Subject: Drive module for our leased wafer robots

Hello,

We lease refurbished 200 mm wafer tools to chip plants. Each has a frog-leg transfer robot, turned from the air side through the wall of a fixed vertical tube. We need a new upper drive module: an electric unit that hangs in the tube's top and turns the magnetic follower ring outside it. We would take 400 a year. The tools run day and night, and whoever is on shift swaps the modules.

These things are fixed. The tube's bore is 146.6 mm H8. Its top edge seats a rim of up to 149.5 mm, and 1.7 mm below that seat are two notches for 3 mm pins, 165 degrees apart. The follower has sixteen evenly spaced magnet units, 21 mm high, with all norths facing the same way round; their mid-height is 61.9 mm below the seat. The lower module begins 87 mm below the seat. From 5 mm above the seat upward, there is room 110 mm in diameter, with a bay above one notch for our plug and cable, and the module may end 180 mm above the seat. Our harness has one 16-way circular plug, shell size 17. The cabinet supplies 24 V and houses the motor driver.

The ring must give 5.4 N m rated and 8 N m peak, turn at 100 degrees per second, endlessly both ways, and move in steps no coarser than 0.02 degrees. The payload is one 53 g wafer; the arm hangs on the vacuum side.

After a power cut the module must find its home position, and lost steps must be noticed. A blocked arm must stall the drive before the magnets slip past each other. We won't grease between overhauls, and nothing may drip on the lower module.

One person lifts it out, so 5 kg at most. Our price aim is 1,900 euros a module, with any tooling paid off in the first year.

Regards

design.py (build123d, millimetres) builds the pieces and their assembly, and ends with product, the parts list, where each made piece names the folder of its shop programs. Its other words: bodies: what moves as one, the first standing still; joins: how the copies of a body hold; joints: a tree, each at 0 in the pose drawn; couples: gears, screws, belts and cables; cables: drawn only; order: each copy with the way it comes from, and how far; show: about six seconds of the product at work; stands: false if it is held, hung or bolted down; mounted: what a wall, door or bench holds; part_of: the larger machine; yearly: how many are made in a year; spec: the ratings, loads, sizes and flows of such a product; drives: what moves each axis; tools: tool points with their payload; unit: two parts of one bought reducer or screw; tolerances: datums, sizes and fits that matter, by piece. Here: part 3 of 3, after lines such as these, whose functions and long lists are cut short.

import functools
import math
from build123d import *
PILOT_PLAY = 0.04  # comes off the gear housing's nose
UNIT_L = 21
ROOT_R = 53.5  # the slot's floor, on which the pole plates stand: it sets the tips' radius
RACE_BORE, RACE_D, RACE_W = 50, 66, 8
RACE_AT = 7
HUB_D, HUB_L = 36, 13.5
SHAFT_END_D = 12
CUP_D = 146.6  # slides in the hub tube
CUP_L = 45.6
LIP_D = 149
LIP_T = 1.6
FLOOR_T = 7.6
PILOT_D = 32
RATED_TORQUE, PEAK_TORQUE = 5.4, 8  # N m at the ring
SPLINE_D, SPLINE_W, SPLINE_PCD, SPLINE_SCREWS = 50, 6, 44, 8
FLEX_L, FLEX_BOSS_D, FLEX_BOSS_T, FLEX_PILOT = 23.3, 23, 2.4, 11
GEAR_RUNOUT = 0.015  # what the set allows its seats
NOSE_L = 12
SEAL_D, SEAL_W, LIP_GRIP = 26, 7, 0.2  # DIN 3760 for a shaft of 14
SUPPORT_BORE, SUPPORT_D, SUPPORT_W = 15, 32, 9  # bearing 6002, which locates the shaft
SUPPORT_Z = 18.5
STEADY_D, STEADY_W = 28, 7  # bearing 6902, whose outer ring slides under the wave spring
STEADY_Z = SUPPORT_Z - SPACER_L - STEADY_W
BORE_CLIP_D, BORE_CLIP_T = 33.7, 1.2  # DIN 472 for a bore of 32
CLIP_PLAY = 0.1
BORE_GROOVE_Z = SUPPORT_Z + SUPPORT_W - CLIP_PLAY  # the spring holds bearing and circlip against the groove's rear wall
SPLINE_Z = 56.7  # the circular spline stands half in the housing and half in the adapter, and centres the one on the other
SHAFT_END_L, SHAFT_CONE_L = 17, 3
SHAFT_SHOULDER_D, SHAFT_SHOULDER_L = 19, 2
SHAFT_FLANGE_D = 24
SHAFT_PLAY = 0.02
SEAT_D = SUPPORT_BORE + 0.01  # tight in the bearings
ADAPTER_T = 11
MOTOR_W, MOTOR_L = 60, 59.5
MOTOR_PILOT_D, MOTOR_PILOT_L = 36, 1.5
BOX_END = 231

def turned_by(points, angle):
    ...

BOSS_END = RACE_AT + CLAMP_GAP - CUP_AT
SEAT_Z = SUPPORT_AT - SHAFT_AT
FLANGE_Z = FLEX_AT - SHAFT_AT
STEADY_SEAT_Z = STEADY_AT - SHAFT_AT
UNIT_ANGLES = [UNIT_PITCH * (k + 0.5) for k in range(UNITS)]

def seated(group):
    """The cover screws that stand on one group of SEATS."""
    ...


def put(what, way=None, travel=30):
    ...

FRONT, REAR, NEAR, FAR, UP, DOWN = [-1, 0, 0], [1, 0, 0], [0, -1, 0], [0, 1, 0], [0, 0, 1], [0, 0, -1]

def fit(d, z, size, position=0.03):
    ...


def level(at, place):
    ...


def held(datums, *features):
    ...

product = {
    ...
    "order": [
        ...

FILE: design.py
        {"put": ["Wire cover-1"], "path": [[0, 12, 0], [25, 0, 0], [0, 40, 0]]}, put(seated("hat"), FAR, 12),
        put("Label-1", NEAR),
    ],
    "show": [{"move": {"ring": 180}, "seconds": 2.4}, {"move": {"ring": 240}, "seconds": 1.1}, {"move": {"ring": 180}, "seconds": 1.1},
             {"move": {"ring": 0}, "seconds": 2.4}],
    # The seats that set the magnets' air gap and centre the gear set are held closer than the rest.
    "tolerances": {
        "Cup mount": held([[LIP_D / 2 - 0.5, 0, CUP_L - LIP_T], [0, CUP_D / 2, CUP_L / 2]],
                          fit(CUP_D, CUP_L / 2, "h7"), fit(RACE_BORE, BOSS_END + 3, "js6"), fit(PILOT_D, FLOOR_T / 2, "H7")),
        "Magnet carrier": held([[0, RACE_D / 2 - 1, RACE_AT], [0, RACE_D / 2, RACE_AT + 3]], fit(RACE_D, RACE_AT + 3, "H7"),
                               level((*turned_by([(ROOT_R, 0)], UNIT_ANGLES[0])[0], UNIT_L / 2), 0.05)),
        "Gear housing": held([[*turned_by([(SPLINE_PCD / 2, 0)], 180 / SPLINE_SCREWS)[0], SPLINE_Z], [0, SPLINE_D / 2, SPLINE_Z + 1.5]],
                             fit(SPLINE_D, SPLINE_Z + 1.5, "H6", GEAR_RUNOUT), fit(SUPPORT_D, SUPPORT_Z + 3, "H6", GEAR_RUNOUT),
                             fit(STEADY_D, STEADY_Z + 3, "H6", GEAR_RUNOUT),
                             fit(PILOT_D - PILOT_PLAY, -NOSE_L / 2, "js7"), fit(SEAL_D, 3 - NOSE_L, "H8", 0.05),
                             level((0, BORE_CLIP_D / 2 - 0.4, BORE_GROOVE_Z + BORE_CLIP_T + CLIP_PLAY), 0.03)),
        "Motor adapter": held([[0, MOTOR_W / 2 - 1, 0], [0, SPLINE_D / 2, 2]],
                              fit(SPLINE_D, 2, "H6", GEAR_RUNOUT), fit(MOTOR_PILOT_D, ADAPTER_T - 1.5, "H6", GEAR_RUNOUT)),
        "Output shaft": held([[0, SHAFT_SHOULDER_D / 2 - 1, SEAT_Z + SUPPORT_W], [0, SEAT_D / 2, SEAT_Z + 3]],
                             fit(SEAT_D, SEAT_Z + 3, "h5", 0.01), fit(SEAT_D, STEADY_SEAT_Z + 3, "h5", 0.01), fit(FLEX_PILOT, FLANGE_Z + 1, "h5", 0.01),
                             fit(SHAFT_END_D - SHAFT_PLAY, SHAFT_END_L / 2, "js7"), level((0, SHAFT_FLANGE_D / 2 - 1, FLANGE_Z), 0.03)),
        "Output hub": held([[0, HUB_D / 2 - 1.5, 0], [0, SHAFT_END_D / 2, -1]], fit(SHAFT_END_D, -1, "H7")),
    },
    "spec": {"grams": 4000, "volts": 24, "size": [BOX_END + HUB_L, None, LIP_D], "loads": [{"joint": "ring", "newton_metres": PEAK_TORQUE}]},
}
